# 5-inch FPV quadcopter frame

## Who it is for
Freestyle pilots who also film. They crash often and want to repair the aircraft at the field. The frame is sold as a kit; the buyer adds motors, propellers, boards, cameras and battery.

## Business
- 5,000 kits a year, through hobby shops
- Shop price about €75; parts and hardware no more than €30
- Made by a small sheet-routing and plastics-moulding shop. It works only with sheet that it already stocks, and its mould blades can be no thinner than 0.5 mm.

## Targets
- Frame with all its hardware: 190 g or less
- Fits a case of 260 x 200 x 70 mm without propellers
- Thrust 18 N a motor; no motor rises more than 1 mm at full thrust
- Takes a 50 N upward knock at any motor, with a factor of 2 against breaking
- Carries a 300 g battery and a 160 g action camera; flying weight 7.5 N
- No propeller in the picture of a flight camera with a 100° wide view
- Flight camera tilts from level to 35° up
- One arm can be changed without taking the boards out
- Lands on grass, dirt and concrete; no screw touches flat ground

## Must fit
- Propellers of 127 mm
- Motors with M3 holes in the 16 x 16, 16 x 19 and 19 x 19 mm patterns
- Boards up to 41 mm square, with M3 holes at 30.5 or 20 mm, in a stack up to 13 mm high
- Video transmitter with M3 holes at 20 mm
- Flight cameras 19 or 20 mm wide, with M2 side screws
- Action camera with the common two-finger foot, M5 bolt and nut
- Three 1.8 mm coax leads, two receiver whips and one T antenna

**Design reasoning**

## What full throttle asks of the frame

Four motors give 72 N against 7.5 N of weight, a load factor of 9.6. The 300 g battery then presses with 29 N and the 160 g action camera with 15 N. The arms have the hardest work: 18 N at the tip in flight and 50 N in a knock.

## The main choices

| Choice | Option | At the brief's limits | Result |
|---|---|---|---|
| Rotor plan | Square X, 240 mm diagonal | Front discs leave about 57° of clear view | Loses |
| | Front rotors drawn back | About 117° clear in plan | Chosen |
| Arms | One plate with four arms | One broken arm scraps the plate, and the boards come off | Loses |
| | Four arms clamped in a body | One arm is replaced | Chosen |
| Sheet | Carbon and epoxy | Rear motor rises about 0.7 mm; not stocked, and dearer | Loses on stock and price |
| | Phenolic laminate | Rear motor rises about 5 mm | Chosen, with a shortfall |
| Soft pieces | Printed | 50,000 pieces a year, each with its own machine time | Loses on price |
| | Moulded | Six moulds, short cycles | Chosen |

The sheet is the uncomfortable choice. It follows from the stock rule and the €30, and the check below says what it costs.

## Rotors behind the lens

The rotors stand 134.5 mm apart fore and aft, which leaves 7.5 mm between 127 mm discs, and 198.8 mm apart across. The diagonal is 240 mm. The front pair is only 48 mm ahead of the stack's centre, while the camera sits in a nose beyond it. The front arms run 22° forward of the cross axis and the rear arms 40.5° aft.

The middle of the four rotors is therefore 19 mm behind the stack. The battery pad is centred there too, so the heaviest load lies in line with the middle of the thrust.

## Four roots between two jaws

The arms are 5.5 mm thick and lie in one plane between two 2.5 mm plates. The lower plate runs forward as the camera floor, and the upper plate runs back as the floor of the rear bay. Neither needs the whole body length.

The rear arm is the worst case:

- Stress at the clamp hole: 18 N x 103 mm / (12.8 x 5.5²/6 mm³) = 29 MPa. The 50 N knock gives 80 MPa.
- Rise at the motor: 18 x 97³ / (3 x 7,000 x 153) = about 5 mm, for a mean width of 11 mm.
- Root couple: 18 N x 97 mm / 33 mm = 53 N at the root's point, which the lower plate takes.
- Upper plate's edge: 53 + 18 = 71 N, or 71 x 5.5 / (11.75 x 2.5²/6) = 32 MPa beside the press nut. The knock gives about 90 MPa.

Each root has two M3 screws. The outer one, M3 x 12, runs from below into a press nut on the upper plate. The inner one is also the board screw on the 30.5 mm pattern. It is an M3 x 28 in a low-head press nut, sunk so that it stands only 0.1 mm proud, and 17.5 mm of thread stays bare above the plate. At 0.8 N m each screw clamps with about 1.3 kN (0.8 / (0.2 x 0.003)).

The roots meet at the centre line and around a small key, with 0.05 mm of play at each face. They can be pushed home before the screws are tightened. Each arm is symmetric, so it serves left and right.

## Two bays and a roof

Four 20 mm standoffs carry the top plate behind the boards. Four of 28 mm carry it over the camera floor, since they start one plate and one arm lower. A 2.4 mm nut on the bare stack screw leaves about 15 mm for boards. The corners of a 41 mm board reach over the rear press nuts, so the lowest board must stand more than 1.5 mm off the plate.

The top plate is 2 mm thick. With the battery's 29 N at the middle of its 58.6 mm span, and 19.8 mm of material left between the windows, it sees 29 x 58.6/4 / (19.8 x 2²/6) = 32 MPa.

The buyer adds no strap, so the kit has one of 20 x 250 mm. It runs under the top plate and over the battery, 4 mm from the battery's middle and 1 mm above the tips of the stack screws. Acrylic tape holds its lower run to the plate, so it stays in place when the battery is changed. Round a battery 45 mm wide and high it needs 2 x 45 + 2 x (45 + 5) = 190 mm, which leaves 60 mm to overlap.

## A cage for two kinds of camera

The side plates stand 21 mm apart, and soft inserts bear on the camera. The nose standoffs leave 20.2 mm between them, so a 20 mm body can swing through. A camera with one screw a side turns at half height, 14 mm over the floor. One with two screws turns 18.3 mm over the floor and is clamped in an arc slot. Both go from 5° down to 40° up.

## Pieces, materials and processes

| Piece | Number | Material | Process and what it asks |
|---|---|---|---|
| Front and rear arms | 2 + 2 | Phenolic laminate 5.5 mm | Routed, length along the fibres |
| Root key | 1 | Phenolic laminate 5.5 mm | Routed from offcuts |
| Lower and upper plates | 1 + 1 | Phenolic laminate 2.5 mm | Routed; the upper one has four counterbores |
| Top plate, side plates | 1 + 2 | Phenolic laminate 2 mm | Routed; relieved corners let the tabs seat |
| Skids | 4 | TPU | Moulded; keel cored from the hidden side |
| Camera mount | 1 | TPU | Moulded with two side slides |
| Antenna mount | 1 | TPU | Moulded with four slides; tubes drilled |
| Nose bumper, inserts, battery pad | 1 + 2 + 1 | TPU | Moulded in plain two-part moulds |
| Battery strap | 1 | Nylon | Bought, hook and loop, 20 x 250 mm |
| Standoffs | 8 | Aluminium | Bought, M3 at both ends |
| Screws, press nuts | 40 + 8 | Steel | Bought; button heads to ISO 7380 |

## Feet, nose and tail

Each skid has a keel 8.5 mm deep, so the aircraft stands on TPU. Motor screws that bore on the skid could take only 0.1 N m, and as the plastic creeps, a motor could come loose in flight. So the skid is slotted for all three motor patterns, and the screw heads bear on the arm, where they take 0.8 N m. An M3 x 8 enters the motor by 8 - 5.5 = 2.5 mm. A 0.6 mm skin closes the slots against the arm. Its 5.4 mm holes grip the 5.7 mm heads on the 16 mm circle, so the screws stay in until a motor is fitted. For a screw on the 19 mm circle, the owner first cuts the skin out to the edge of the slot. Acrylic tape holds the skid on, and a peg in the arm's tip takes the drag of a landing.

The tail piece holds three coax leads in eyes behind 0.5 mm slits, two splayed tubes for the receiver's whips, and two low lugs for a T antenna. The slits are as narrow as the mould's blades allow.

## Wires

Motor wires run along the tops of the arms. Tie slots in the upper plate, beside the stack and at the tail, and in the top plate's tail hold the leads. The frame has no driven axis of its own.

## Assembly and repair

1. Lay the key and arms on the lower plate.
2. Build the upper deck: press nuts, antenna mount, short standoffs.
3. Set it on the arms, then tighten the clamp screws and stack screws from below.
4. Add the tall standoffs, bumper and side plates with their inserts.
5. Stick the pad on the top plate and the strap's lower run under it, and close the strap round both. Fit them and the camera mount, then stick on the skids.

To change an arm, the owner loosens the board nut at that corner and holds it while turning the stack screw out of it from below, since the strap leaves only 1 mm over the rear screws' tips and the nut is 2.4 mm high. The owner then removes the clamp screw, eases the neighbours' screws and draws the arm out. The other three stack screws hold the boards.

## Check against the brief

| Target | Verdict |
|---|---|
| 190 g | About 177 g by estimate, with 9 g for the strap; to be weighed |
| 7.5 N flying weight | **Missed**: 177 + 300 + 160 = 637 g of 765 g leaves 128 g, about what four 2207 motors weigh without propellers or boards. The client must say whether the load or the limit changes; the answer isn't in yet |
| 260 x 200 x 70 mm | Met: 232.5 x 175 x 59 mm |
| Motor rises 1 mm or less | **Missed**: about 5 mm at the rear |
| 50 N knock, factor 2 | **Missed**: 80 MPa in the arm and about 90 MPa in the upper plate, against about 100 MPa for the sheet |
| Battery and action camera | Top plate met: 32 MPa under the battery, against about 100 MPa for the sheet; the strap's hold and the soft camera mount to be tested |
| Propellers out of a 100° picture | 117° clear in plan; to be tested with the lens tilted |
| Tilt, level to 35° | 5° down to 40° up by nominal size; a 20 mm body has only 0.1 mm a side between the nose standoffs, so its swing is to be tested, as is the grip in flight |
| Arm change with boards in | Met with 30.5 mm boards; screws on the 20 mm pattern also pass through the arms, so one more comes out |
| No screw on flat ground | Met: the lowest head is 2.35 mm up; wear on concrete to be tested |
| Motor patterns | Met: arms and skids are slotted from the 16 mm circle to the 19 mm one, where the skid's skin is cut out first |
| Boards, 13 mm stack | Met on the 30.5 mm pattern: about 13.5 mm above the press nuts. Boards on 20 mm need the buyer's own screws. Square-cornered ones wider than about 28.4 mm foul the bare stack screws, so the kit must add four M3 x 12 to replace these; they aren't in it yet |
| 127 mm propellers | Met: 7.5 mm between the discs |
| Cameras, video transmitter, antennas | Met by size: 21 mm between the side plates for 20 mm cameras, 3.2 mm gaps and a 5.2 mm bore for the action camera's fingers and M5 bolt, M3 holes at 20 mm for the transmitter, and eyes of at least 2.4 mm at the top, the outer two tapering to about 1.9 mm, for 1.8 mm leads; pressing the coax leads through their slits to be tested |
| Cost | Not costed; stocked sheet, moulded soft pieces and bought hardware serve it, but the kit has to be priced against the €30 and the €75 before release |

The two arm failures matter most. In this sheet the frame shouldn't be released for full-throttle flying. The arms and both main plates must be cut from carbon laminate of the same thicknesses, for which the stock rule has to be lifted. Its price has to be worked out against the €30, and the weight again. The rise must be measured on a carbon frame, since the 0.7 mm leaves out the give of the roots and plates.

The carbon isn't in the model yet: its arms and main plates are still phenolic.

Smaller points, still open:

- If any of the skid's skin is left under a screw head on the 19 mm circle, that motor can come loose in flight. The skin's round holes must become 5.4 mm slots that reach both circles; the model doesn't have them yet.
- Only tape and a peg hold each skid, so its grip in a hard scrape is to be tested. A skid that moves to a new arm needs fresh tape.
- A two-screw camera clears the top plate by only 0.3 mm. The tolerances of camera, insert and standoffs have to be added up against that.
- The bumper's screw heads stand 0.65 mm below its chin, so a stone can reach them. The chin, now 3 mm deep, must become deeper than 3.65 mm.

design.py (build123d, millimetres) builds the pieces and their assembly, and ends with product, the parts list, where each made piece names the folder of its shop programs.

FILE: design.py
"""Five-inch deadcat FPV quadcopter frame, as it is sold: without motors, boards, camera or battery.

The nose points to -y, the left side is +x, and the origin lies under the middle of the electronics stack.
Outlines are lists of corners (x, y, radius); a symmetric outline lists its half from one end of the centre line to the other.
"""
import math

from build123d import *


# Materials
LAMINATE = "phenolic laminate"
ELASTOMER = "TPU"  # 95A, and 70A for the pad. The shop prints none and stocks no embossed sheet, and at this number moulds pay: all soft pieces are moulded

# Thicknesses and levels
ARM_T = 5.5
MAIN_T = 2.5
TOP_T = 2
SIDE_T = 2
PAD_T = 3
SKID_H = 8.5
SHORT_POST = 20
TALL_POST = SHORT_POST + MAIN_T + ARM_T
ARM_Z = SKID_H
LOWER_Z = ARM_Z - MAIN_T
UPPER_Z = ARM_Z + ARM_T
BAY_Z = UPPER_Z + MAIN_T
TOP_Z = BAY_Z + SHORT_POST
DECK_Z = TOP_Z + TOP_T

# Screws: ISO 7380 M3 button heads, and M2 for the flight camera. All are set with medium threadlocker,
# to 0.8 N m where they bear on laminate and 0.1 N m on TPU
M3 = 3
M3_PITCH = 0.5
M3_CORE = M3 - M3_PITCH
M3_CLEAR = 3.2
M2_CLEAR = 2.2
HEAD_D, HEAD_H, HEAD_RIM, HEAD_CROWN = 5.7, 1.65, 0.25, 2.6
SOCKET_AF, SOCKET_DEPTH, SCREW_POINT = 2, 1.1, 0.35
HEAD_POCKET = 6.4
SOFT_HOLE = 3.4
SOFT_PLAY = 0.15  # between a soft piece and the plate or standoff that it fits round
DRAFT = 1.5  # degrees, on the moulded pieces

# Rotor axes
DIAGONAL = 240
FRONT_MOTOR_Y, REAR_MOTOR_Y = -48, 86.5
MOTOR_X = math.sqrt(DIAGONAL**2 - (REAR_MOTOR_Y - FRONT_MOTOR_Y) ** 2) / 2
# Each arm: its motor's y, its sweep aft of the cross axis, and the length from the motor to the clamp screw
FRONT_ARM = (FRONT_MOTOR_Y, -22, 81)
REAR_ARM = (REAR_MOTOR_Y, 40.5, 103)

# Arm, with x outward from the rotor axis
MOTOR_PAD = [(20.3, 0, 5), (7.8, 11.2, 3), (0.5, 9.1, 15), (-7.2, 12, 3.5)]  # wide enough for the skid to have a wall round the screw heads
NECK = (-17.3, 4.6, 22)
FLARE_LENGTH, FLARE_HALF, FLARE_R, SHOULDER_R = 13.5, 6, 80, 20
ROOT_HALF = 8
ROOT_R = 1.5
ROOT_PLAY = 0.05  # to the centre line and the key; the screws' clearance lets the roots be pushed home before they are tightened
MOTOR_CIRCLES = (16, 19)  # the 16 x 16, 16 x 19 and 19 x 19 M3 patterns of 22xx and 23xx motors; the arms are slotted for all three
MOTOR_ANGLE = 45  # of the screws, from the arm's axis
RELIEF_D, RELIEF_DEPTH = 7.5, 3.5
TIP_HOLE_D, TIP_HOLE_X = 5.2, 11.7
KEY_HALF, KEY_R = 9, 1.2

# Flight cameras are 19 or 20 mm square, with M2 side screws about 6 mm behind the front of their body
CAMERA_WIDTHS, CAMERA_PLAY = (19, 20), 0.1

# Standoffs: round M3 catalogue parts, from nose to tail. The widest camera swings between the nose pair
POST_D, POST_CHAMFER, POST_MOUTH = 5, 0.2, 3.4
NOSE_POST = ((max(CAMERA_WIDTHS) + POST_D) / 2 + CAMERA_PLAY, -68.5)
CAGE_POST, MID_POST, TAIL_POST = (12, -29.2), (15, 29.4), (16, 75.4)
POST_THREAD, POST_DRILL = 7.5, 10.5
DRILL_POINT = 118
KNURL_TEETH, KNURL_ROWS, KNURL_DEPTH, KNURL_END = 12, 10, 0.25, 1.5

# Electronics: the 30.5 and 20 mm M3 stack patterns, and 20 mm for the video transmitter
STACK_PATTERNS = (30.5, 20)
VTX_PATTERN, VTX_Y = 20, 52
# The stack screws stand on the 30.5 mm pattern. Each clamps an arm's root, runs in a press nut of the upper plate, and stands bare above it for the owner's boards and nuts
STACK_SCREW_LENGTH = 28

# Press nut: PEM KF2-M3 broaching nut for laminates. Its knurl, 4.68 over the crests, cuts into the hole and is drawn at its root
NUT_D, NUT_H, NUT_SHANK_D, NUT_SHANK_H, NUT_CHAMFER = 5.56, 1.5, 4.3, 1.5, 0.3
NUT_HOLE = 4.25  # the catalogue asks for 4.22 to 4.3
# Stack nut: a low-head press nut for the same hole. It is sunk in the upper plate, which stays level under the boards
STACK_NUT_H, STACK_NUT_SHANK_H = 1, 1.4
STACK_NUT_SEAT_D, STACK_NUT_SEAT_DEPTH = 5.8, 0.9

# Main plates
LOWER_OUTLINE = [(0, -73.8, 55), (15.6, -71, 2.4), (14.7, -34, 22), (21.3, -24, 4), (26.6, -23.6, 4), (30.3, -14.7, 4), (14.3, -4.3, 8),
                 (26.8, 20.8, 3), (20.5, 26.5, 2.5), (0, 18, 12)]
LOWER_MID_WINDOWS = [[(0, -66, 4), (5.8, -62.8, 2), (0, -53, 1.5)], [(0, -31, 1.5), (7.2, -20.8, 1.2), (0, -19, 3)]]
LOWER_SIDE_WINDOWS = [[(2, -41.5, 2), (2, -48, 2), (8.2, -58.5, 1.2), (8.2, -34.8, 1.5), (5.6, -32.3, 1.2)]]
UPPER_OUTLINE = [(0, -16.3, 8), (26, -26.8, 6), (31, -16, 6), (21.3, -3, 14), (22, 8, 20), (27.3, 20.8, 2.5), (17.1, 32.5, 25), (17.1, 66, 5),
                 (19.1, 69.5, 3), (19.1, 78.6, 3.1), (10, 78.6, 1.5), (8, 81.3, 1.5), (4, 81.3, 1.5), (0, 75.8, 2.6)]
UPPER_MID_WINDOWS = [[(0, 24.4, 1.5), (5.6, 28.3, 1.2), (4.2, 31.8, 1.2), (0, 33.2, 2)], [(0, 48.5, 1.5), (8.6, 67, 1.5), (0, 72, 3)]]
UPPER_SIDE_WINDOWS = [[(3.4, 42.8, 1.2), (12.2, 48.3, 1.2), (12.2, 60, 1.2)]]
TIE_SLOT_W = 1.6
UPPER_TIE_SLOTS = [(20.2, -6.3, 3.6, -40), (6, 77, 4, 0)]  # x, y, length, angle

# Top plate and battery pad
NOSE_FORK = [(0, -58.8, 0), (7.4, -58.8, 6.5), (9, -72, 3.1), (15.6, -72, 3.1)]
TOP_OUTLINE = [*NOSE_FORK, (15.3, -30, 20), (19.7, -14.5, 8), (17.6, -5, 25), (18.6, 7, 25), (22.2, 16.5, 6), (18.8, 24.5, 6), (19.2, 30.5, 4),
               (15.7, 38, 15), (15.7, 64, 5), (19.2, 68, 3), (19.2, 79, 3.4), (10.8, 79.3, 1.5), (0, 64.5, 6)]
TOP_NOSE_WINDOW = [(0, -53, 0), (6.3, -53, 1.5), (8.3, -48.5, 1.5), (0, -37, 1.5)]
TOP_TIE_SLOTS = [(9.8, 72.3, 4, 57)]
DECK_MID_WINDOWS = [[(0, 16, 1.2), (5.1, 26.5, 4), (2.2, 38.3, 1.5), (0, 38.3, 0)]]
DECK_SIDE_WINDOWS = [[(4.2, -6.3, 1.2), (4.2, -24.2, 1.2), (11.9, -19, 1.2)],
                     [(4.2, 0, 5), (13.2, -9.5, 1.2), (12.2, 5, 25), (15.7, 17.3, 2.5), (11.5, 23.3, 1.5), (4.2, 13.3, 6)],
                     [(9.4, 32.5, 1.1), (9.4, 62.3, 1.3), (6.6, 62.3, 1.3), (4.2, 58, 5), (4.2, 47, 10)]]
PAD_OUTLINE = [(0, -32.4, 2.5), (10.3, -24.4, 3), (16.3, -24, 4), (19.5, -14.5, 8), (17.4, -5, 25), (18.4, 7, 25), (22, 16.5, 6), (16.6, 26.3, 4),
               (8.8, 26.6, 2), (8.8, 31.3, 2), (15.3, 36.5, 3), (15.3, 65.8, 2.5), (10.7, 66, 2), (7.4, 72.3, 1.8), (3, 65.4, 3), (0, 65.4, 0)]
GRIP_PITCH, GRIP_GROOVE, GRIP_DEPTH = 1.5, 0.4, 0.3

# Battery strap: hook and loop. Its lower run is taped under the top plate, in front of the middle standoffs
STRAP_LENGTH, STRAP_W, STRAP_T = 250, 20, 1.5
STRAP_HALF, STRAP_Y, STRAP_PLAY = 22, 15, 0.1

# Side plate, drawn with x along the body from the middle of the camera cage and y up from the lower plate
CAGE_Y = (NOSE_POST[1] + CAGE_POST[1]) / 2
CAGE_INSIDE = 21
SIDE_HALF = 16.8
TAB_X, TAB_W, TAB_PLAY, TAB_RELIEF, TAB_LEAD, SHOULDER_RELIEF = 11, 4.5, 0.25, 1.6, 0.4, 1.7
SIDE_NOTCH_HALF, SIDE_NOTCH_TOP, SIDE_NOTCH_BOTTOM, SIDE_NOTCH_R = 2.5, 3.2, 4, 3
SIDE_WINDOW = [(SIDE_HALF, 9.2, 0.5), (14.8, 7.6, 1.2), (8, 11.3, 1.2), (8, 16, 1.2), (14.8, 19.2, 1.2), (SIDE_HALF, 17.6, 0.5)]
SIDE_WAIST = 0.5
SIDE_FRONT = [(-SIDE_HALF, 22, 2), (SIDE_WAIST - SIDE_HALF, 20.5, 2), (SIDE_WAIST - SIDE_HALF, 9, 2), (-SIDE_HALF, 7.5, 2)]

# Camera insert, drawn about its upper hole. It is symmetric and leans in its seat, so that it serves left and right.
# A micro camera has one screw a side, at mid height, and turns on CAMERA_AXIS, in the round eye at the front of the arc slot: its corners sweep 11.7 of the 14 mm there.
# An HD camera has two screws a side, astride its middle. It turns in the upper hole, sweeps 9.4 of the 9.7 mm over it, and is clamped in the slot.
CAMERA_AXIS, INSERT_LEAN = (-11.8, TALL_POST / 2), -17.5
INSERT_PLUG = [(0, 2.7, 0), (2, 2.7, 2.2), (2.9, -2.4, 3.5), (5.4, -6.7, 2.2), (0, -8.8, 4)]  # the seat under the flange
INSERT_LIP, INSERT_FLANGE_T, INSERT_EDGE = 0.8, 1.5, 0.5
INSERT_BARB, INSERT_BARB_T = 0.4, (CAGE_INSIDE - sum(CAMERA_WIDTHS) / 2) / 2  # the barbs stand midway between the two widths, and give to either
TILT_RADIUS, TILT_RANGE = 5.6, 45  # from 5 degrees down to 40 up
TILT_SLOT_W = 1.6  # tight on an M2 screw, so that one in an eye stays there

# Action camera mount: the GoPro three-prong standard, with an M5 bolt and nut
MOUNT_T, MOUNT_EDGE = 4.4, 0.9
MOUNT_OUTLINE = [*NOSE_FORK, (15.3, -25, 3.6), (9.8, -25, 3), (0, -32.8, 3)]
PRONG_Y, PRONG_RISE, PRONG_R, FINGER_R = -45.8, 9, 7, 8
PRONG_T, PRONG_GAP, PRONG_LEFT, PRONG_RIGHT = 3, 3.2, 9.3, -8
PRONG_EDGE = 1
PRONG_BORE, PRONG_NUT_AF, PRONG_NUT_DEPTH = 5.2, 7.9, 4  # the soft pocket grips a nut of 8 across flats
BOSS_H, BOSS_R, BOSS_FRONT = 2.9, 5.7, -54.5
FOOT_HALF, FOOT_FRONT, FOOT_REAR, FOOT_H, FOOT_CORNER = 11, -57.7, -37.5, 3.6, 2.5
MOUNT_CORE_W, MOUNT_CORE_L, MOUNT_CORE_DEPTH, MOUNT_CORE_R, MOUNT_RIB = 7, 7.5, 3, 1.5, 2.4

# Nose bumper
BUMPER_T, BUMPER_CHIN_H, BUMPER_LIP_HALF, BUMPER_HALF = 3, 2.4, 14, 16
BUMPER_SEAT = 2  # flat ears under the button heads
BUMPER_FRONT = [(0, -76.2, 50), (BUMPER_HALF, -72.8, 3)]
BUMPER_CHIN = [(0, -74.6, 90), (BUMPER_HALF, -72.6, 3.2)]
BUMPER_REAR = [(BUMPER_HALF, -65, 3.4), (9.4, -65, 2.5), (6, -68, 3), (0, -68, 0)]

# Skid: sections along the arm (x, depth of the keel, depth at the rim). It is slotted under the motor screws, for all three patterns
SKID_HEEL = [(-15.6, 5.6, 3), (-15.6, 0, 0)]
SKID_RIM_HALF, SKID_KEEL_HALF, SKID_BEVEL = 12.5, 0.3, 3
SKID_SKIN = 0.6  # closes the slots against the arm. It is cut out for a screw on the larger motor circle
SKID_POCKET = 5.4  # through the skin: grips the screw heads, so that the screws stay in until a motor is fitted. They bear on the arm: an M3 x 8 goes 2.5 into the base of the motor, and stays clear of its windings
PEG_H, PEG_LEAD, PEG_PLAY = 1.5, 0.3, 0.1
SKID_CORE_X, SKID_CORE_L, SKID_CORE_W, SKID_CORE_DEPTH = -4, 19, 2.4, 4
SKID_SECTIONS = [(-16.5, 3.4, 0.8), (-13.5, 6.8, 0.6), (-8, SKID_H, 0.3), (-2, 7.9, 0.2), (5, 6.2, 0.5), (11, 5.6, 0.5), (15, 4.1, 0.5), (18.5, 1.2, 0.5)]

# Antenna mount, with z from the underside of the upper plate
TAIL_TOP = MAIN_T + SHORT_POST - SOFT_PLAY
TAIL_FOOT_T = 5
TAIL_SEAT = 2  # plastic left under the screw heads
SLEEVE_R, SLEEVE_RING_H = 4.1, 5.5
BUTTRESS_Y, BUTTRESS_TOP = 81.8, 9.6
LUG_IN, LUG_OUT, LUG_HOLE_D, LUG_HOLE = 15, 18.8, 4.2, (93.2, -1.2)
LUG_PROFILE = [(TAIL_POST[1], -TAIL_FOOT_T), (96.4, -TAIL_FOOT_T), (97.4, -4), (97.4, 1), (95.6, 2.7), (89.6, 2.7), (88.3, 1.7), (TAIL_POST[1], 1.7)]
STRIP_T = 1.2
STRIP_OUTLINE = [(0, 81.5, 0), (1.8, 81.5, 1.2), (4.5, 90.3, 4), (LUG_OUT, 92, 0), (LUG_OUT, 95.2, 0), (0, 98.4, 70)]
# The body's sections: height, and half the outline from the middle of the front to the middle of the rear. It leans back, and rounds over into two crowned lobes
TAIL_BODY = [(5, [(0, 81.2), (3, 81.4), (5.8, 84.6), (7.8, 81.4), (11, 79.6), (12, 76), (17.8, 77), (15.4, 83.5), (13, 89.1), (6, 89.9), (0, 89.5)]),
             (18.8, [(0, 81.8), (3, 82), (5.8, 84.6), (7.8, 81.4), (11, 79.6), (12, 76), (19.3, 77), (15.5, 85.8), (11.3, 93.8), (5.4, 94.4), (0, 91.8)]),
             (20.6, [(0, 83.2), (2.9, 83.3), (5.9, 85), (8.1, 81.8), (11.2, 79.8), (12.1, 76), (19.3, 77), (15.4, 85.8), (11.2, 93.8), (5.4, 94.4), (0, 91.8)]),
             (21.7, [(0, 84.8), (2.7, 84.8), (6.1, 85.6), (8.9, 82.4), (11.7, 80.2), (12.4, 76), (18.9, 77.2), (14.8, 85.6), (10.7, 93.2), (5.4, 93.7), (0, 91.2)]),
             (TAIL_TOP, [(0, 86.4), (2.6, 86.4), (6.6, 86.8), (10, 83.2), (12.4, 80.6), (12.8, 76), (18.2, 77.4), (13.8, 85.2), (9.9, 92), (5.4, 92.4), (0, 90)])]
TAIL_BODY_ROUNDS = (0, 0, 0, 0, 0, 0, 0, 0, 3.5, 7, 4)  # at each of those corners
SADDLE_R, SADDLE_Z = 16, 21.2  # the hollow between the lobes
TUBE_ROOT, TUBE_TIP, TUBE_D, TUBE_BORE = (12.3, 85.6, 9.5), (18, 90.2, 19.2), 4.6, 2.2
TUBE_DEPTH = 13  # it opens into the lobe's pocket
# Each lobe is hollow from below, under a roof
LOBE_POCKET = [(5, 86.8, 0.6), (8, 85, 0.6), (9, 82.5, 2), (12.6, 80.4, 1), (14, 82.2, 1), (12, 88.1, 1), (5, 88.8, 0.6)]
LOBE_ROOF = 3.2
# Three ways for RG178 antenna leads, which are pressed in from the front through slits. The soft lips close behind them
COAX_EYE, COAX_EYE_D = (8.4, 89), 2.4
COAX_CONE_L, COAX_CONE_ANGLE = 5, 3
COAX_MIDDLE_Y, COAX_MIDDLE_D = 87.1, 2.6
SLIT_ANGLE, SLIT_L, SLIT_RUN_OUT = 30, 7, 2.6
SLIT_W = 0.5  # these are as narrow as a blade of the mould can be

SIDES = (1, -1)
FLOOR = (Align.CENTER, Align.CENTER, Align.MIN)


def whole(half):
    """The corners of a symmetric outline, from its half. A sharp corner on the centre line is a straight edge."""
    right = [c for c in half if c[0] or c[2:] != (0,)]
    return right + [(-c[0], *c[1:]) for c in reversed(half) if c[0]]


def mirrored(corners):
    return [(-x, y, r) for x, y, r in reversed(corners)]


def along_arm(half):
    """The corners of an outline that is symmetric about the arm's axis."""
    return [(x, y, r) for y, x, r in whole([(y, x, r) for x, y, r in half])]


def rounded(corners):
    """A sketch through the corners, each rounded by its radius."""
    with BuildSketch() as sketch:
        with BuildLine():
            FilletPolyline(*[c[:2] for c in corners], radius=[c[2] for c in corners], close=True)
        make_face()
    return sketch.sketch


def pair(x, y):
    return [(side * x, y) for side in SIDES]


def arm_place(arm, side):
    """The arm's own frame in the plan: origin on the rotor axis, x outward."""
    motor_y, sweep, _ = arm
    return Pos(side * MOTOR_X, motor_y) * Rot(0, 0, 90 - side * (90 - sweep))


def on_arm(arm, side, x, y=0):
    point = (arm_place(arm, side) * Pos(x, y)).position
    return point.X, point.Y


def root_corners(arm, play):
    """The point and the corner of a root. One flank of its V lies along the centre line, against the opposite arm."""
    sweep = math.radians(abs(arm[1]))
    point = -(MOTOR_X - play) / math.cos(sweep)
    return (point, 0), (point + ROOT_HALF * math.tan(sweep), ROOT_HALF)


ARMS = [(arm, side) for arm in (FRONT_ARM, REAR_ARM) for side in SIDES]
CLAMP_SCREWS = [on_arm(arm, side, -arm[2]) for arm, side in ARMS]
STACK_SCREWS = [(side * STACK_PATTERNS[0] / 2, math.copysign(STACK_PATTERNS[0] / 2, arm[1])) for arm, side in ARMS]
SMALL_STACK_HOLES = [hole for end in SIDES for hole in pair(STACK_PATTERNS[1] / 2, end * STACK_PATTERNS[1] / 2)]
STACK_HOLES = STACK_SCREWS + SMALL_STACK_HOLES
VTX_HOLES = [hole for end in SIDES for hole in pair(VTX_PATTERN / 2, VTX_Y + end * VTX_PATTERN / 2)]
TALL_POSTS = pair(*NOSE_POST) + pair(*CAGE_POST)
SHORT_POSTS = pair(*MID_POST) + pair(*TAIL_POST)
TAB_SLOTS = [slot for end in SIDES for slot in pair((CAGE_INSIDE + SIDE_T) / 2, CAGE_Y + end * TAB_X)]
TILT_ARC = CenterArc((0, 0), TILT_RADIUS, -90 - TILT_RANGE / 2, TILT_RANGE)
INSERT_SEAT = Pos(*CAMERA_AXIS) * Rot(0, 0, INSERT_LEAN) * Pos(-(TILT_ARC @ 0))
MOTOR_SCREWS = PolarLocations(MOTOR_CIRCLES[0] / 2, 4, start_angle=MOTOR_ANGLE).locations


def windows(middle, sides, tie_slots=()):
    """A plate's windows: those on the centre line, those in pairs, and the slots for cable ties."""
    with BuildSketch() as sketch:
        for half in middle:
            add(rounded(whole(half)))
        for corners in sides:
            add(rounded(corners))
            add(rounded(mirrored(corners)))
        for x, y, length, angle in tie_slots:
            for side in SIDES:
                with Locations((side * x, y)):
                    SlotOverall(length, TIE_SLOT_W, rotation=side * angle)
    return sketch.sketch


def tab_slots():
    """Slots for the side plates' tabs, relieved at their corners."""
    width, length = SIDE_T + TAB_PLAY, TAB_W + TAB_PLAY
    with BuildSketch() as sketch:
        with Locations(*TAB_SLOTS):
            Rectangle(width, length)
            with GridLocations(width, length - TAB_RELIEF, 2, 2):
                Circle(TAB_RELIEF / 2)
    return sketch.sketch


def motor_slots(width):
    """Four radial slots, from the smaller motor circle to the larger."""
    with BuildSketch() as sketch:
        with PolarLocations(sum(MOTOR_CIRCLES) / 4, 4, start_angle=MOTOR_ANGLE):
            SlotCenterToCenter((MOTOR_CIRCLES[1] - MOTOR_CIRCLES[0]) / 2, width)
    return sketch.sketch


def arm_body(arm):
    """An arm, symmetric about its axis so that it serves left and right."""
    _, sweep, reach = arm
    point, corner = root_corners(arm, ROOT_PLAY)
    outline = [*MOTOR_PAD, NECK, (FLARE_LENGTH - reach, FLARE_HALF, FLARE_R), (-reach, ROOT_HALF, SHOULDER_R), (*corner, ROOT_R), (*point, ROOT_R)]
    with BuildPart() as part:
        extrude(rounded(along_arm(outline)), ARM_T, dir=(0, 0, 1))
        with BuildSketch():
            add(motor_slots(M3_CLEAR))
            # Cross slots pass the screws of both stack patterns on either side of the body
            for pitch in STACK_PATTERNS:
                hole = (arm_place(arm, 1).inverse() * Pos(pitch / 2, math.copysign(pitch / 2, sweep))).position
                with Locations((hole.X, 0)):
                    SlotCenterToCenter(2 * abs(hole.Y), M3_CLEAR, rotation=90)
        extrude(amount=ARM_T, mode=Mode.SUBTRACT)
        with Locations((0, 0, ARM_T)):
            Hole(RELIEF_D / 2, RELIEF_DEPTH)  # clears the clip on the motor's shaft
        with Locations((TIP_HOLE_X, 0)):
            Hole(TIP_HOLE_D / 2)
        with Locations((-reach, 0)):
            Hole(M3_CLEAR / 2)
    return part.part


def make_front_arm():
    return arm_body(FRONT_ARM)


def make_rear_arm():
    return arm_body(REAR_ARM)


def make_root_key():
    """Fills the room between the four roots, which bear on it"""
    front_point, front_corner = [on_arm(FRONT_ARM, 1, *p) for p in root_corners(FRONT_ARM, 0)]
    rear_point, rear_corner = [on_arm(REAR_ARM, 1, x, -y) for x, y in root_corners(REAR_ARM, 0)]
    wing_front = front_corner[1] + ROOT_PLAY + (KEY_HALF - front_corner[0]) * math.tan(math.radians(FRONT_ARM[1]))
    wing_rear = rear_point[1] + (rear_corner[1] - rear_point[1]) * KEY_HALF / rear_corner[0]
    half = [(0, front_point[1], KEY_R), (front_corner[0], front_corner[1] + ROOT_PLAY, ROOT_R), (KEY_HALF, wing_front, KEY_R), (KEY_HALF, wing_rear, KEY_R), (0, rear_point[1], KEY_R)]
    with BuildPart() as part:
        extrude(rounded(whole(half)), ARM_T, dir=(0, 0, 1))
    return part.part


def make_lower_plate():
    """The camera floor, and the lower jaw of the arm clamp."""
    with BuildPart() as part:
        extrude(rounded(whole(LOWER_OUTLINE)), MAIN_T, dir=(0, 0, 1))
        extrude(windows(LOWER_MID_WINDOWS, LOWER_SIDE_WINDOWS), MAIN_T, dir=(0, 0, 1), mode=Mode.SUBTRACT)
        extrude(tab_slots(), MAIN_T, dir=(0, 0, 1), mode=Mode.SUBTRACT)
        with Locations(*TALL_POSTS, *CLAMP_SCREWS, *STACK_HOLES):
            Hole(M3_CLEAR / 2)
    return part.part


def make_upper_plate():
    """The upper jaw of the arm clamp, and the floor of the centre and rear bays."""
    with BuildPart() as part:
        extrude(rounded(whole(UPPER_OUTLINE)), MAIN_T, dir=(0, 0, 1))
        extrude(windows(UPPER_MID_WINDOWS, UPPER_SIDE_WINDOWS, UPPER_TIE_SLOTS), MAIN_T, dir=(0, 0, 1), mode=Mode.SUBTRACT)
        with Locations(*SHORT_POSTS, *SMALL_STACK_HOLES, *VTX_HOLES):
            Hole(M3_CLEAR / 2)
        with Locations(*[(x, y, MAIN_T) for x, y in STACK_SCREWS]):
            CounterBoreHole(NUT_HOLE / 2, STACK_NUT_SEAT_D / 2, STACK_NUT_SEAT_DEPTH)  # seats for the stack nuts
        with Locations(*CLAMP_SCREWS):
            Hole(NUT_HOLE / 2)  # left sharp, for the press nut's knurl and flange
    return part.part


def make_top_plate():
    with BuildPart() as part:
        extrude(rounded(whole(TOP_OUTLINE)), TOP_T, dir=(0, 0, 1))
        extrude(windows([TOP_NOSE_WINDOW, *DECK_MID_WINDOWS], DECK_SIDE_WINDOWS, TOP_TIE_SLOTS), TOP_T, dir=(0, 0, 1), mode=Mode.SUBTRACT)
        extrude(tab_slots(), TOP_T, dir=(0, 0, 1), mode=Mode.SUBTRACT)
        with Locations(*TALL_POSTS, *SHORT_POSTS):
            Hole(M3_CLEAR / 2)
    return part.part


def side_edge(level, way, tab_h, notch):
    """The top (way 1) or bottom (way -1) edge of a side plate from front to rear: two tabs with a notch between them."""
    outer, inner, dip = TAB_X + TAB_W / 2, TAB_X - TAB_W / 2, TAB_RELIEF / 2
    half = [(SIDE_NOTCH_HALF, -notch, SIDE_NOTCH_R), (inner, -dip, dip), (inner, tab_h, TAB_LEAD), (outer, tab_h, TAB_LEAD), (outer, 0, 0), (SIDE_HALF, 0, TAB_LEAD)]
    return [(x, level + way * y, r) for x, y, r in mirrored(half) + half]


def make_side_plate():
    outline = side_edge(0, -1, MAIN_T, SIDE_NOTCH_BOTTOM) + SIDE_WINDOW + side_edge(TALL_POST, 1, TOP_T, SIDE_NOTCH_TOP)[::-1] + SIDE_FRONT
    relief = TAB_RELIEF / 2 / math.sqrt(2)
    with BuildPart() as part:
        extrude(rounded(outline), SIDE_T, dir=(0, 0, 1))
        # Corner reliefs let the shoulders seat on the plates
        with Locations(*pair(TAB_X + TAB_W / 2 + relief, -relief), *pair(TAB_X + TAB_W / 2 + relief, TALL_POST + relief)):
            Hole(SHOULDER_RELIEF / 2)
        with BuildSketch():
            with Locations(INSERT_SEAT):
                add(rounded(whole(INSERT_PLUG)))
        extrude(amount=SIDE_T, mode=Mode.SUBTRACT)
    return part.part


def make_camera_insert():
    """A soft grommet: its flange lies on the outside of the side plate, and its barb snaps out behind it and bears on the camera."""
    plug = rounded(whole(INSERT_PLUG))
    with BuildPart() as part:
        with BuildSketch():
            offset(plug, INSERT_LIP)
        extrude(amount=INSERT_FLANGE_T, taper=DRAFT)
        fillet(part.faces().sort_by(Axis.Z)[-1].edges(), INSERT_EDGE)
        extrude(plug, SIDE_T, dir=(0, 0, -1))
        with BuildSketch(Plane.XY.offset(-SIDE_T)):
            offset(plug, INSERT_BARB)
        extrude(amount=-INSERT_BARB_T)
        chamfer(part.faces().sort_by(Axis.Z)[0].edges(), INSERT_BARB)
        # The upper hole, and the arc slot with a round eye at each end
        with BuildSketch():
            with Locations((0, 0), TILT_ARC @ 0, TILT_ARC @ 1):
                Circle(M2_CLEAR / 2)
            SlotArc(TILT_ARC, TILT_SLOT_W)
        extrude(amount=2 * SIDE_T, both=True, mode=Mode.SUBTRACT)
    return part.part


def pad_face():
    with BuildSketch() as sketch:
        add(rounded(whole(PAD_OUTLINE)))
        add(windows(DECK_MID_WINDOWS, DECK_SIDE_WINDOWS), mode=Mode.SUBTRACT)
    return sketch.sketch


def make_battery_pad():
    face = pad_face()
    span = face.bounding_box().diagonal + GRIP_PITCH
    count = 2 * int(span / GRIP_PITCH / 2) + 1
    with BuildSketch() as studs:
        add(face)
        for angle in (45, -45):
            with Locations(Rot(0, 0, angle)):
                with GridLocations(GRIP_PITCH, 0, count, 1):
                    Rectangle(GRIP_GROOVE, 2 * span, mode=Mode.SUBTRACT)
    with BuildPart() as part:
        extrude(face, PAD_T - GRIP_DEPTH, dir=(0, 0, 1))
        extrude([Pos(0, 0, PAD_T - GRIP_DEPTH) * stud for stud in studs.faces() if stud.area > GRIP_GROOVE**2], GRIP_DEPTH, dir=(0, 0, 1), clean=False)
    return part.part


def make_battery_strap():
    """Closed round the top plate and the pad, without the end that overlaps. z = 0 is the inside of its lower run."""
    height = TOP_T + PAD_T + STRAP_PLAY
    with BuildPart() as part:
        with BuildSketch(Plane.XZ):
            with Locations((0, height / 2)):
                RectangleRounded(2 * (STRAP_HALF + STRAP_T), height + 2 * STRAP_T, STRAP_T)
                Rectangle(2 * STRAP_HALF, height, mode=Mode.SUBTRACT)
        extrude(amount=STRAP_W / 2, both=True)
    return part.part


def standoff(length):
    """A round M3 standoff, tapped from both ends."""
    with BuildPart() as part:
        Cylinder(POST_D / 2, length, align=FLOOR)
        chamfer(part.edges().filter_by(GeomType.CIRCLE), POST_CHAMFER)
        for end in (Plane.XY, Plane.XY.offset(length).reverse()):
            with Locations(end):
                Cone(POST_MOUTH / 2, 0, POST_MOUTH / 2, align=FLOOR, mode=Mode.SUBTRACT)
                Cylinder(M3 / 2, POST_THREAD, align=FLOOR, mode=Mode.SUBTRACT)
                Cylinder(M3_CORE / 2, POST_DRILL, align=FLOOR, mode=Mode.SUBTRACT)
                with Locations((0, 0, POST_DRILL)):
                    Cone(M3_CORE / 2, 0, M3_CORE / 2 / math.tan(math.radians(DRILL_POINT / 2)), align=FLOOR, mode=Mode.SUBTRACT)
    return part.part


def make_tall_standoff():
    """Its skin has a diamond knurl: rows of what is left between right-hand and left-hand grooves."""
    row, corners, core = (TALL_POST - 2 * KNURL_END) / KNURL_ROWS, 2 * KNURL_TEETH, POST_D / 2 - 2 * KNURL_DEPTH
    with BuildSketch() as star:
        Polygon(*[Vector(POST_D / 2 - KNURL_DEPTH * (k % 2), 0).rotate(Axis.Z, 360 * k / corners) for k in range(corners)], align=None)
    with BuildPart() as diamonds:
        for hand, mode in ((1, Mode.ADD), (-1, Mode.INTERSECT)):
            add(Solid.extrude_linear_with_rotation(star.face(), (0, 0, 0), (0, 0, row), hand * 360 / KNURL_TEETH), mode=mode)
        Hole(core)
    with BuildPart() as part:
        add(standoff(TALL_POST))
        with BuildSketch(Plane.XY.offset(KNURL_END)):
            Circle(POST_D)
            Circle(core, mode=Mode.SUBTRACT)
        extrude(amount=KNURL_ROWS * row, mode=Mode.SUBTRACT)
        with Locations(*[(0, 0, KNURL_END + k * row) for k in range(KNURL_ROWS)]):
            add(diamonds.part)
    return part.part


def make_short_standoff():
    return standoff(SHORT_POST)


def prong_lean(radius, front):
    """The slope of a prong's front, from its foot to the round top."""
    return math.atan2(PRONG_RISE, PRONG_Y - front) + math.asin(radius / math.hypot(PRONG_RISE, PRONG_Y - front))


def prong_profile(radius, front):
    """A prong from the side: a round top, a sloping front and a waist behind."""
    axis_z, lean, waist = MOUNT_T + PRONG_RISE, prong_lean(radius, front), radius / math.sqrt(2)
    touch = (PRONG_Y - radius * math.sin(lean), axis_z + radius * math.cos(lean))
    with BuildSketch() as sketch:
        with BuildLine():
            Polyline(touch, (front, MOUNT_T), (PRONG_Y + waist, MOUNT_T), (PRONG_Y + waist, axis_z - waist))
            ThreePointArc((PRONG_Y + waist, axis_z - waist), (PRONG_Y, axis_z + radius), touch)
        make_face()
    return sketch.sketch


def make_camera_mount():
    axis_z, lean = MOUNT_T + PRONG_RISE, prong_lean(PRONG_R, FOOT_FRONT)
    with BuildPart() as part:
        extrude(rounded(whole(MOUNT_OUTLINE)), MOUNT_T, dir=(0, 0, 1), taper=DRAFT)
        fillet(part.faces().sort_by(Axis.Z)[-1].edges(), MOUNT_EDGE)
        # Prong block, with a bevelled edge on the left and a taper to the nut boss on the right
        for x, radius, front in ((PRONG_LEFT, PRONG_R - PRONG_EDGE, FOOT_FRONT + PRONG_EDGE), (PRONG_LEFT - PRONG_EDGE, PRONG_R, FOOT_FRONT),
                                 (PRONG_RIGHT, PRONG_R, FOOT_FRONT), (PRONG_RIGHT - BOSS_H, BOSS_R, BOSS_FRONT)):
            with BuildSketch(Plane.YZ.offset(x)):
                add(prong_profile(radius, front))
        loft(ruled=True)
        # Flared foot, its front corners cut back
        for z, left, right, front, rear, corner in ((0, FOOT_HALF, -FOOT_HALF, FOOT_FRONT, FOOT_REAR, FOOT_CORNER),
                                                    (FOOT_H, PRONG_LEFT, PRONG_RIGHT, FOOT_FRONT + FOOT_H / math.tan(lean), FOOT_REAR - FOOT_H, PRONG_EDGE)):
            with BuildSketch(Plane.XY.offset(MOUNT_T + z)) as foot:
                with Locations(((left + right) / 2, (front + rear) / 2)):
                    Rectangle(left - right, rear - front)
                chamfer(foot.vertices().group_by(Axis.Y)[0], corner)
        loft(ruled=True)
        # Pocket for the M5 nut
        with BuildSketch(Plane.YZ.offset(PRONG_RIGHT - BOSS_H) * Pos(PRONG_Y, axis_z)):
            RegularPolygon(PRONG_NUT_AF / 2, 6, major_radius=False)
        extrude(amount=PRONG_NUT_DEPTH, mode=Mode.SUBTRACT)
        # The base is cored out under the prongs, leaving a cross of ribs
        for pocket in GridLocations(MOUNT_CORE_W + MOUNT_RIB, MOUNT_CORE_L + MOUNT_RIB, 2, 2).local_locations:
            for z in (0, MOUNT_CORE_DEPTH):
                inset = z * math.tan(math.radians(DRAFT))
                with BuildSketch(Pos(0, (FOOT_FRONT + FOOT_REAR) / 2, z) * pocket):
                    RectangleRounded(MOUNT_CORE_W - 2 * inset, MOUNT_CORE_L - 2 * inset, MOUNT_CORE_R - inset)
            loft(ruled=True, mode=Mode.SUBTRACT)
        # Gaps for the camera's two fingers, parallel so that they grip, and the bolt's bore
        with Locations(*[(side * (PRONG_T + PRONG_GAP) / 2, PRONG_Y, axis_z) for side in SIDES]):
            Cylinder(FINGER_R, PRONG_GAP, rotation=(0, 90, 0), mode=Mode.SUBTRACT)
        with Locations((0, PRONG_Y, axis_z)):
            Cylinder(PRONG_BORE / 2, 3 * FOOT_HALF, rotation=(0, 90, 0), mode=Mode.SUBTRACT)
        with Locations(*TALL_POSTS):
            Hole(SOFT_HOLE / 2)
    return part.part


def make_nose_bumper():
    """Lies under the nose of the lower plate, with a lip in front of its edge. z = 0 is the plate's underside."""
    with BuildPart() as part:
        # The chin slopes back, so that it slides over the ground
        for z, front in ((0, BUMPER_FRONT), (BUMPER_CHIN_H - BUMPER_T, BUMPER_FRONT), (-BUMPER_T, BUMPER_CHIN)):
            with BuildSketch(Plane.XY.offset(z)):
                add(rounded(whole(front + BUMPER_REAR)))
        loft(ruled=True)
        # Lip
        with BuildSketch():
            add(rounded(whole(BUMPER_FRONT + BUMPER_REAR)))
            offset(rounded(whole(LOWER_OUTLINE)), SOFT_PLAY, mode=Mode.SUBTRACT)
            with Locations((0, NOSE_POST[1])):
                Rectangle(2 * BUMPER_LIP_HALF, 2 * SIDE_HALF, mode=Mode.INTERSECT)
        extrude(amount=MAIN_T, taper=DRAFT)
        # Seats for the button heads, open to the side, the rear and the outer half of the front, so that the chin guards their inner half and no thin rim is left
        with BuildSketch(Plane.XY.offset(-BUMPER_SEAT)):
            with Locations(*pair(NOSE_POST[0] + HEAD_POCKET / 2, NOSE_POST[1] + HEAD_POCKET / 2)):
                RectangleRounded(2 * HEAD_POCKET, 2 * HEAD_POCKET, HEAD_POCKET / 2)
            with Locations(*pair(NOSE_POST[0] + HEAD_POCKET / 2, NOSE_POST[1])):
                Rectangle(HEAD_POCKET, 2 * HEAD_POCKET)
        extrude(amount=-BUMPER_T, mode=Mode.SUBTRACT)
        with Locations(*pair(*NOSE_POST)):
            Hole(SOFT_HOLE / 2)
    return part.part


def make_skid():
    """A soft shoe under the motor pad, with a sharp keel that is deepest near its heel. z = 0 is the arm's underside."""
    with BuildPart() as part:
        for x, keel, rim in SKID_SECTIONS:
            with BuildSketch(Plane.YZ.offset(x)):
                Polygon(*whole([(SKID_KEEL_HALF, -keel), (SKID_RIM_HALF, -rim), (SKID_RIM_HALF, 1)]), align=None)
        loft()
        extrude(rounded(along_arm(MOTOR_PAD + SKID_HEEL)), SKID_H, dir=(0, 0, -1), taper=SKID_BEVEL, mode=Mode.INTERSECT)
        # Slots for the screw heads, inside the rim, under a skin with round holes
        with Locations(*MOTOR_SCREWS):
            Hole(SKID_POCKET / 2)
        with BuildSketch(Plane.XY.offset(-SKID_SKIN)):
            add(motor_slots(HEAD_D))
        extrude(amount=-SKID_H, taper=-DRAFT, mode=Mode.SUBTRACT)
        # The keel is cored out from the hidden side
        with BuildSketch():
            with Locations((SKID_CORE_X, 0)):
                SlotOverall(SKID_CORE_L, SKID_CORE_W)
        extrude(amount=-SKID_CORE_DEPTH, taper=DRAFT, mode=Mode.SUBTRACT)
        # The peg sits in the arm's tip hole and takes the drag of a landing
        with Locations((TIP_HOLE_X, 0)):
            Cylinder((TIP_HOLE_D - PEG_PLAY) / 2, PEG_H, align=FLOOR)
        chamfer(part.faces().sort_by(Axis.Z)[-1].edges(), PEG_LEAD)
    return part.part


def tube_plane(side):
    """The mouth of a splayed tube, with z outward."""
    root, tip = [Vector(side * x, y, z) for x, y, z in (TUBE_ROOT, TUBE_TIP)]
    return Plane(tip, z_dir=tip - root)


def lobe_pockets():
    floor, roof = TAIL_BODY[0][0], TAIL_TOP - LOBE_ROOF
    with BuildPart() as part:
        for z in (floor, roof):
            with BuildSketch(Plane.XY.offset(z)):
                add(rounded(LOBE_POCKET))
                if z == roof:
                    offset(amount=(floor - roof) * math.tan(math.radians(DRAFT / 2)))
        loft(ruled=True)
        mirror(about=Plane.YZ)
    return part.part


def coax_eyes():
    """Eyes that are straight through the roof and taper below it. They meet the lobes' pockets from behind, so that an antenna leans to the rear."""
    with BuildPart() as part:
        with Locations(*[(x, y, TAIL_TOP - LOBE_ROOF) for x, y in pair(*COAX_EYE)]):
            Cylinder(COAX_EYE_D / 2, LOBE_ROOF, align=FLOOR)
            Cone(COAX_EYE_D / 2 - COAX_CONE_L * math.tan(math.radians(COAX_CONE_ANGLE)), COAX_EYE_D / 2, COAX_CONE_L, align=(Align.CENTER, Align.CENTER, Align.MAX))
    return part.part


def antenna_moulding():
    """The antenna mount as it leaves the mould. z = 0 is the upper plate's underside."""
    with BuildPart() as part:
        # Body between the sleeves
        for z, half in TAIL_BODY:
            with BuildSketch(Plane.XY.offset(z)):
                add(rounded(whole([(x, y, r) for (x, y), r in zip(half, TAIL_BODY_ROUNDS)])))
        loft(ruled=True)
        with Locations((0, TUBE_ROOT[1], SADDLE_Z + SADDLE_R)):
            Cylinder(SADDLE_R, 2 * SADDLE_R, rotation=(90, 0, 0), mode=Mode.SUBTRACT)
        add(lobe_pockets(), mode=Mode.SUBTRACT)
        add(coax_eyes(), mode=Mode.SUBTRACT)
        # Coax ways: a diagonal slit from each notch to an eye in the lobe's roof, and a straight one to the middle hole
        for side in SIDES:
            with Locations(Pos(side * COAX_EYE[0], COAX_EYE[1], TAIL_TOP) * Rot(0, 0, -side * SLIT_ANGLE)):
                Box(SLIT_W, 2 * SLIT_RUN_OUT, LOBE_ROOF, align=(Align.CENTER, Align.CENTER, Align.MAX), mode=Mode.SUBTRACT)
                with Locations((0, -COAX_EYE_D / 2)):
                    Box(SLIT_W, SLIT_L, TAIL_TOP, align=(Align.CENTER, Align.MAX, Align.MAX), mode=Mode.SUBTRACT)
        with Locations((0, COAX_MIDDLE_Y, TAIL_TOP)):
            Hole(COAX_MIDDLE_D / 2)
            Box(SLIT_W, SLIT_L, TAIL_TOP, align=(Align.CENTER, Align.MAX, Align.MAX), mode=Mode.SUBTRACT)
        # Sleeves, open to the front between the foot and the top ring
        with Locations(*pair(*TAIL_POST)):
            Cylinder(SLEEVE_R, TAIL_TOP, align=FLOOR)
            Box(2 * SLEEVE_R, SLEEVE_R, TAIL_TOP - SLEEVE_RING_H, align=(Align.CENTER, Align.MAX, Align.MIN), mode=Mode.SUBTRACT)
            with Locations((0, 0, -TAIL_FOOT_T)):
                Cylinder(SLEEVE_R, TAIL_FOOT_T, align=FLOOR)
        # Buttresses, and the lugs and strip that carry a T antenna, whose flexible whips are threaded through the eyes
        with BuildSketch():
            with Locations(*pair((LUG_IN + LUG_OUT) / 2, (TAIL_POST[1] + BUTTRESS_Y) / 2)):
                RectangleRounded(LUG_OUT - LUG_IN, BUTTRESS_Y - TAIL_POST[1], STRIP_T)
        extrude(amount=BUTTRESS_TOP)
        for x in (LUG_IN, -LUG_OUT):
            with BuildSketch(Plane.YZ.offset(x)):
                Polygon(*LUG_PROFILE, align=None)
                with Locations(LUG_HOLE):
                    Circle(LUG_HOLE_D / 2, mode=Mode.SUBTRACT)
            extrude(amount=LUG_OUT - LUG_IN, dir=(1, 0, 0))
        extrude(Pos(0, 0, -TAIL_FOOT_T) * rounded(whole(STRIP_OUTLINE)), STRIP_T, dir=(0, 0, 1))
        # Splayed tubes for the receiver's whips
        for side in SIDES:
            with BuildSketch(tube_plane(side)):
                Circle(TUBE_D / 2)
            extrude(amount=-math.dist(TUBE_ROOT, TUBE_TIP))
        # Room for the plate, the standoffs and the screws
        with BuildSketch():
            offset(rounded(whole(UPPER_OUTLINE)), SOFT_PLAY)
            with Locations((0, TAIL_POST[1])):
                Rectangle(2 * LUG_IN, 2 * SLEEVE_R)
        extrude(amount=MAIN_T + SOFT_PLAY, mode=Mode.SUBTRACT)
        with Locations(*pair(*TAIL_POST)):
            Cylinder(POST_D / 2 + SOFT_PLAY, TAIL_TOP, align=FLOOR, mode=Mode.SUBTRACT)
        with Locations(*[Pos(x, y, -TAIL_FOOT_T) * Rot(180, 0, 0) for x, y in pair(*TAIL_POST)]):
            CounterBoreHole(SOFT_HOLE / 2, HEAD_POCKET / 2, TAIL_FOOT_T - TAIL_SEAT, TAIL_FOOT_T)
    return part.part


def make_antenna_mount():
    """Slides over the tail of the upper plate and is pinned by the rear standoffs. The tubes lie askew to the mould's slides, so their bores are drilled."""
    with BuildPart() as part:
        add(antenna_moulding())
        with Locations(*[tube_plane(side) for side in SIDES]):
            Hole(TUBE_BORE / 2, TUBE_DEPTH)
    return part.part

def make_screw(length):
    """ISO 7380 M3."""
    with BuildPart() as part:
        with BuildSketch(Plane.XZ):
            with BuildLine():
                Polyline((HEAD_CROWN / 2, HEAD_H), (0, HEAD_H), (0, -length), (M3 / 2 - SCREW_POINT, -length), (M3 / 2, SCREW_POINT - length), (M3 / 2, 0), (HEAD_D / 2, 0), (HEAD_D / 2, HEAD_RIM))
                RadiusArc((HEAD_D / 2, HEAD_RIM), (HEAD_CROWN / 2, HEAD_H), -M3)
            make_face()
        revolve(axis=Axis.Z)
        with BuildSketch(Plane.XY.offset(HEAD_H)):
            RegularPolygon(SOCKET_AF / 2, 6, major_radius=False)
        extrude(amount=-SOCKET_DEPTH, mode=Mode.SUBTRACT)
    return part.part


def make_press_nut(head_h, shank_h):
    """An M3 press nut for laminates. z = 0 is the face that bears on the plate."""
    with BuildPart() as part:
        Cylinder(NUT_D / 2, head_h, align=FLOOR)
        with Locations((0, 0, -shank_h)):
            Cylinder(NUT_SHANK_D / 2, shank_h, align=FLOOR)
        rims = part.edges().filter_by(GeomType.CIRCLE).sort_by(Axis.Z)
        chamfer([rims[0], rims[-1]], NUT_CHAMFER)
        Hole(M3 / 2)
    return part.part


if __name__ == "__main__":
    front_arm, rear_arm, skid, side_plate = make_front_arm(), make_rear_arm(), make_skid(), make_side_plate()
    tall_standoff, short_standoff, insert = make_tall_standoff(), make_short_standoff(), make_camera_insert()
    nut, stack_nut = make_press_nut(NUT_H, NUT_SHANK_H), make_press_nut(STACK_NUT_H, STACK_NUT_SHANK_H)
    m3x8, m3x10, m3x12, stack_screw = make_screw(8), make_screw(10), make_screw(12), make_screw(STACK_SCREW_LENGTH)
    from_below = Rot(180, 0, 0)
    arms = [Pos(0, 0, ARM_Z) * arm_place(arm, side) for arm, side in ARMS]
    cage = Pos(0, CAGE_Y, ARM_Z) * Plane.YZ.location
    cage_outside = CAGE_INSIDE / 2 + SIDE_T

    assembly = Compound(children=[
        Pos(0, 0, LOWER_Z) * make_lower_plate(),  # Lower plate-1
        Pos(0, 0, UPPER_Z) * make_upper_plate(),  # Upper plate-1
        Pos(0, 0, TOP_Z) * make_top_plate(),  # Top plate-1
        *[place * front_arm for place in arms[:2]],  # Front arm
        *[place * rear_arm for place in arms[2:]],  # Rear arm
        Pos(0, 0, ARM_Z) * make_root_key(),  # Root key-1
        *[cage * Pos(0, 0, x) * side_plate for x in (CAGE_INSIDE / 2, -cage_outside)],  # Side plate
        *[cage * INSERT_SEAT * Pos(0, 0, side * cage_outside) * Rot(0, 90 - side * 90, 0) * insert for side in SIDES],  # Camera insert
        *[Pos(x, y, ARM_Z) * tall_standoff for x, y in TALL_POSTS],  # Tall standoff
        *[Pos(x, y, BAY_Z) * short_standoff for x, y in SHORT_POSTS],  # Short standoff
        Pos(0, 0, DECK_Z) * make_battery_pad(),  # Battery pad-1
        Pos(0, STRAP_Y, TOP_Z) * make_battery_strap(),  # Battery strap-1
        Pos(0, 0, DECK_Z) * make_camera_mount(),  # Camera mount-1
        Pos(0, 0, LOWER_Z) * make_nose_bumper(),  # Nose bumper-1
        Pos(0, 0, UPPER_Z) * make_antenna_mount(),  # Antenna mount-1
        *[place * skid for place in arms],  # Skid
        *[Pos(x, y, BAY_Z) * nut for x, y in CLAMP_SCREWS],  # Clamp nut
        *[Pos(x, y, BAY_Z - STACK_NUT_SEAT_DEPTH) * stack_nut for x, y in STACK_SCREWS],  # Stack nut
        *[Pos(x, y, LOWER_Z) * from_below * m3x12 for x, y in CLAMP_SCREWS],  # Clamp screw
        *[Pos(x, y, LOWER_Z) * from_below * stack_screw for x, y in STACK_SCREWS],  # Stack screw
        *[Pos(x, y, LOWER_Z - BUMPER_SEAT) * from_below * m3x10 for x, y in pair(*NOSE_POST)],  # Bumper screw
        *[Pos(x, y, LOWER_Z) * from_below * m3x8 for x, y in pair(*CAGE_POST)],  # Floor screw
        *[Pos(x, y, UPPER_Z) * from_below * m3x8 for x, y in pair(*MID_POST)],  # Floor screw
        *[Pos(x, y, UPPER_Z - TAIL_SEAT) * from_below * m3x10 for x, y in pair(*TAIL_POST)],  # Tail screw
        *[Pos(x, y, DECK_Z + MOUNT_T) * m3x12 for x, y in TALL_POSTS],  # Mount screw
        *[Pos(x, y, DECK_Z) * m3x8 for x, y in SHORT_POSTS],  # Top screw
        *[place * hole * from_below * m3x8 for place in arms for hole in MOTOR_SCREWS],  # Motor screw
    ])

    CARBON, RED, BLACK, STEEL, ANODISED = "#343638 plastic", "#f82c34 plastic", "#18191b plastic", "blackened steel", "black anodised"
    UP, DOWN = [0, 0, 1], [0, 0, -1]

    def copies(name, *numbers):
        return [f"{name}-{n}" for n in numbers]

    def put(names, way, travel):
        return {"put": names, "from": way, "travel": travel}

    def m3(start, end):
        return {"male": False, "d": M3, "pitch": M3_PITCH, "from": start, "to": end}

    def post(length, surface):
        return {"bought": f"round aluminium M3 female standoff {POST_D} x {length:g}, {surface}, black anodised", "material": "aluminium 6061-T6", "finish": ANODISED,
                "threads": [m3([0, 0, 0], [0, 0, POST_THREAD]), m3([0, 0, length], [0, 0, length - POST_THREAD])]}

    # Newtons: one 2207 or 2306 motor at full throttle on six cells, and the weight of a 300 g battery, a 160 g action camera and the whole 750 g aircraft
    THRUST, BATTERY_WEIGHT, CAMERA_WEIGHT, FLYING_WEIGHT = 18, 3, 1.6, 7.5
    LOAD_FACTOR = 4 * THRUST / FLYING_WEIGHT
    FOUR = (1, 2, 3, 4)
    arm_copies = copies("Front arm", 1, 2) + copies("Rear arm", 1, 2)

    # The frame has no driven axis. What moves is what its owner moves to change an arm: two screws are taken out, and the arm is drawn out.
    CLAMP_TURNS, STACK_TURNS, ARM_DRAW = 42, 60, 35
    corners = ["front left", "front right", "rear left", "rear right"]
    bodies, joints, undo, draw = {"frame": []}, [], {}, {}
    for n, (corner, (arm, side), clamp, stack) in enumerate(zip(corners, ARMS, CLAMP_SCREWS, STACK_SCREWS), 1):
        arm_name = f"{corner} arm"
        bodies[arm_name] = [arm_copies[n - 1], f"Skid-{n}", *copies("Motor screw", *range(4 * n - 3, 4 * n + 1))]
        screws = {f"{corner} clamp screw": (f"Clamp screw-{n}", clamp, CLAMP_TURNS), f"{corner} stack screw": (f"Stack screw-{n}", stack, STACK_TURNS)}
        undo.update({name: 360 * turns for name, (*_, turns) in screws.items()})
        draw[arm_name] = ARM_DRAW
        # The plates clamp the arm without play; they let go as its screws come out and the neighbours' screws are eased
        joints.append({"name": arm_name, "type": "slide", "on": "frame", "moves": arm_name, "at": [*clamp, ARM_Z], "axis": list(arm_place(arm, side).x_axis.direction),
                       "range": [0, ARM_DRAW], "comes_out": True, "lifted": True, "after": {name: undo[name] for name in screws}})
        for name, (screw, at, _) in screws.items():
            bodies[name] = [screw]
            joints.append({"name": name, "type": "screw", "on": "frame", "moves": name, "at": [*at, LOWER_Z], "axis": DOWN, "pitch": M3_PITCH,
                           "range": [0, undo[name]], "comes_out": True, "lifted": True})

    product = {
        "name": "Five-inch deadcat FPV quadcopter frame",
        "yearly": 5000,
        "part_of": "five-inch FPV quadcopter",
        "pieces": {
            "Lower plate": {"folder": "lower_plate", "material": LAMINATE, "finish": CARBON},
            "Upper plate": {"folder": "upper_plate", "material": LAMINATE, "finish": CARBON},
            "Top plate": {"folder": "top_plate", "material": LAMINATE, "finish": CARBON},
            "Front arm": {"folder": "front_arm", "material": LAMINATE, "finish": CARBON},
            "Rear arm": {"folder": "rear_arm", "material": LAMINATE, "finish": CARBON},
            "Root key": {"folder": "root_key", "material": LAMINATE, "finish": CARBON},
            "Side plate": {"folder": "side_plate", "material": LAMINATE, "finish": CARBON},
            "Camera insert": {"folder": "camera_insert", "material": ELASTOMER, "finish": BLACK},
            "Tall standoff": post(TALL_POST, "knurled"),
            "Short standoff": post(SHORT_POST, "smooth"),
            "Battery pad": {"folder": "battery_pad", "material": ELASTOMER, "finish": "black rubber"},
            "Battery strap": {"bought": f"hook-and-loop battery strap {STRAP_W} x {STRAP_LENGTH}", "material": "nylon", "finish": BLACK, "grams": 9},
            "Camera mount": {"folder": "camera_mount", "material": ELASTOMER, "finish": RED},
            "Nose bumper": {"folder": "nose_bumper", "material": ELASTOMER, "finish": RED},
            "Antenna mount": {"folder": "antenna_mount", "material": ELASTOMER, "finish": RED},
            "Skid": {"folder": "skid", "material": ELASTOMER, "finish": RED},
            "Clamp nut": {"bought": "M3 knurled press nut for laminates, PEM KF2-M3", "material": "steel", "finish": STEEL, "grams": 0.3,
                          "threads": [m3([0, 0, NUT_H], [0, 0, -NUT_SHANK_H])]},
            "Stack nut": {"bought": f"M3 low-head knurled press nut for laminates, {STACK_NUT_H + STACK_NUT_SHANK_H:g} high", "material": "steel", "finish": STEEL, "grams": 0.2,
                          "threads": [m3([0, 0, STACK_NUT_H], [0, 0, -STACK_NUT_SHANK_H])]},
            "Clamp screw": {"bought": "ISO7380 M3x12", "finish": STEEL},
            "Stack screw": {"bought": f"ISO7380 M3x{STACK_SCREW_LENGTH}", "finish": STEEL},
            "Floor screw": {"bought": "ISO7380 M3x8", "finish": STEEL},
            "Top screw": {"bought": "ISO7380 M3x8", "finish": STEEL},
            "Bumper screw": {"bought": "ISO7380 M3x10", "finish": STEEL},
            "Tail screw": {"bought": "ISO7380 M3x10", "finish": STEEL},
            "Motor screw": {"bought": "ISO7380 M3x8", "finish": STEEL, "hosted": True},  # its thread goes into the owner's motor
            "Mount screw": {"bought": "ISO7380 M3x12", "finish": STEEL},
        },
        "spec": {"grams": 177, "size": [232, 175, 59],
                 "mates": [["Upper plate-1", "holes 30.5"], ["Upper plate-1", "holes 20"], ["Lower plate-1", "holes 30.5"], ["Lower plate-1", "holes 20"]],
                 "loads": [{"on": name, "newtons": THRUST, "way": UP, "at": [side * MOTOR_X, arm[0], UPPER_Z]} for name, (arm, side) in zip(arm_copies, ARMS)]},
        "carries": [{"on": ["Battery pad-1"], "newtons": round(LOAD_FACTOR * BATTERY_WEIGHT)}, {"on": ["Camera mount-1"], "newtons": round(LOAD_FACTOR * CAMERA_WEIGHT)}],
        "bodies": bodies,
        "joints": joints,
        "show": [{"move": undo, "seconds": 1.5}, {"move": draw, "seconds": 1.5}, {"move": dict.fromkeys(draw, 0), "seconds": 1.5}, {"move": dict.fromkeys(undo, 0), "seconds": 1.5}],
        "joins": [
            # Acrylic transfer tape on their primed backs holds the skids on. They keep the motor screws captive until the motors are fitted
            *[[f"Skid-{n}", arm_copies[n - 1], "glue"] for n in FOUR],
            *[[f"Motor screw-{n + 1}", f"Skid-{n // 4 + 1}", "press"] for n in range(16)],
            *[[f"Clamp nut-{n}", "Upper plate-1", "press"] for n in FOUR],
            *[[f"Stack nut-{n}", "Upper plate-1", "press"] for n in FOUR],
            *[[f"Camera insert-{n}", f"Side plate-{n}", "snap"] for n in (1, 2)],
            ["Battery pad-1", "Top plate-1", "glue"],  # acrylic transfer tape on the pad's primed back
            ["Battery strap-1", "Top plate-1", "glue"],  # the same tape, under the plate
        ],
        "order": [
            {"put": ["Lower plate-1"]},
            put(["Root key-1"], UP, 10),
            *[put([name], UP, 10) for name in arm_copies],
            {"group": "upper deck", "steps": [
                {"put": ["Upper plate-1"]},
                put(copies("Stack nut", *FOUR) + copies("Clamp nut", *FOUR), UP, 5),
                put(["Antenna mount-1"], [0, 1, 0], 20),
                put(copies("Short standoff", *FOUR), UP, 25),
                put(copies("Floor screw", 3, 4) + copies("Tail screw", 1, 2), DOWN, 15)]},
            put(["@upper deck"], UP, 15),
            put(copies("Clamp screw", *FOUR), DOWN, 18),
            put(copies("Stack screw", *FOUR), DOWN, 33),
            put(copies("Tall standoff", *FOUR), UP, 10),
            put(["Nose bumper-1"], DOWN, 8),
            put(copies("Bumper screw", 1, 2) + copies("Floor screw", 1, 2), DOWN, 15),
            {"group": "left cheek", "steps": [{"put": ["Side plate-1"]}, put(["Camera insert-1"], [1, 0, 0], 6)]},
            {"group": "right cheek", "steps": [{"put": ["Side plate-2"]}, put(["Camera insert-2"], [-1, 0, 0], 6)]},
            put(["@left cheek"], UP, 35),
            put(["@right cheek"], UP, 35),
            {"group": "top deck", "steps": [{"put": ["Top plate-1"]}, put(["Battery pad-1"], UP, 10), put(["Battery strap-1"], [0, 1, 0], 80)]},
            put(["@top deck"], UP, 10),
            put(["Camera mount-1"], UP, 10),
            put(copies("Mount screw", *FOUR) + copies("Top screw", *FOUR), UP, 15),
            put(copies("Skid", *FOUR), DOWN, 10),
            put(copies("Motor screw", *range(1, 17)), DOWN, 18),
        ],
    }
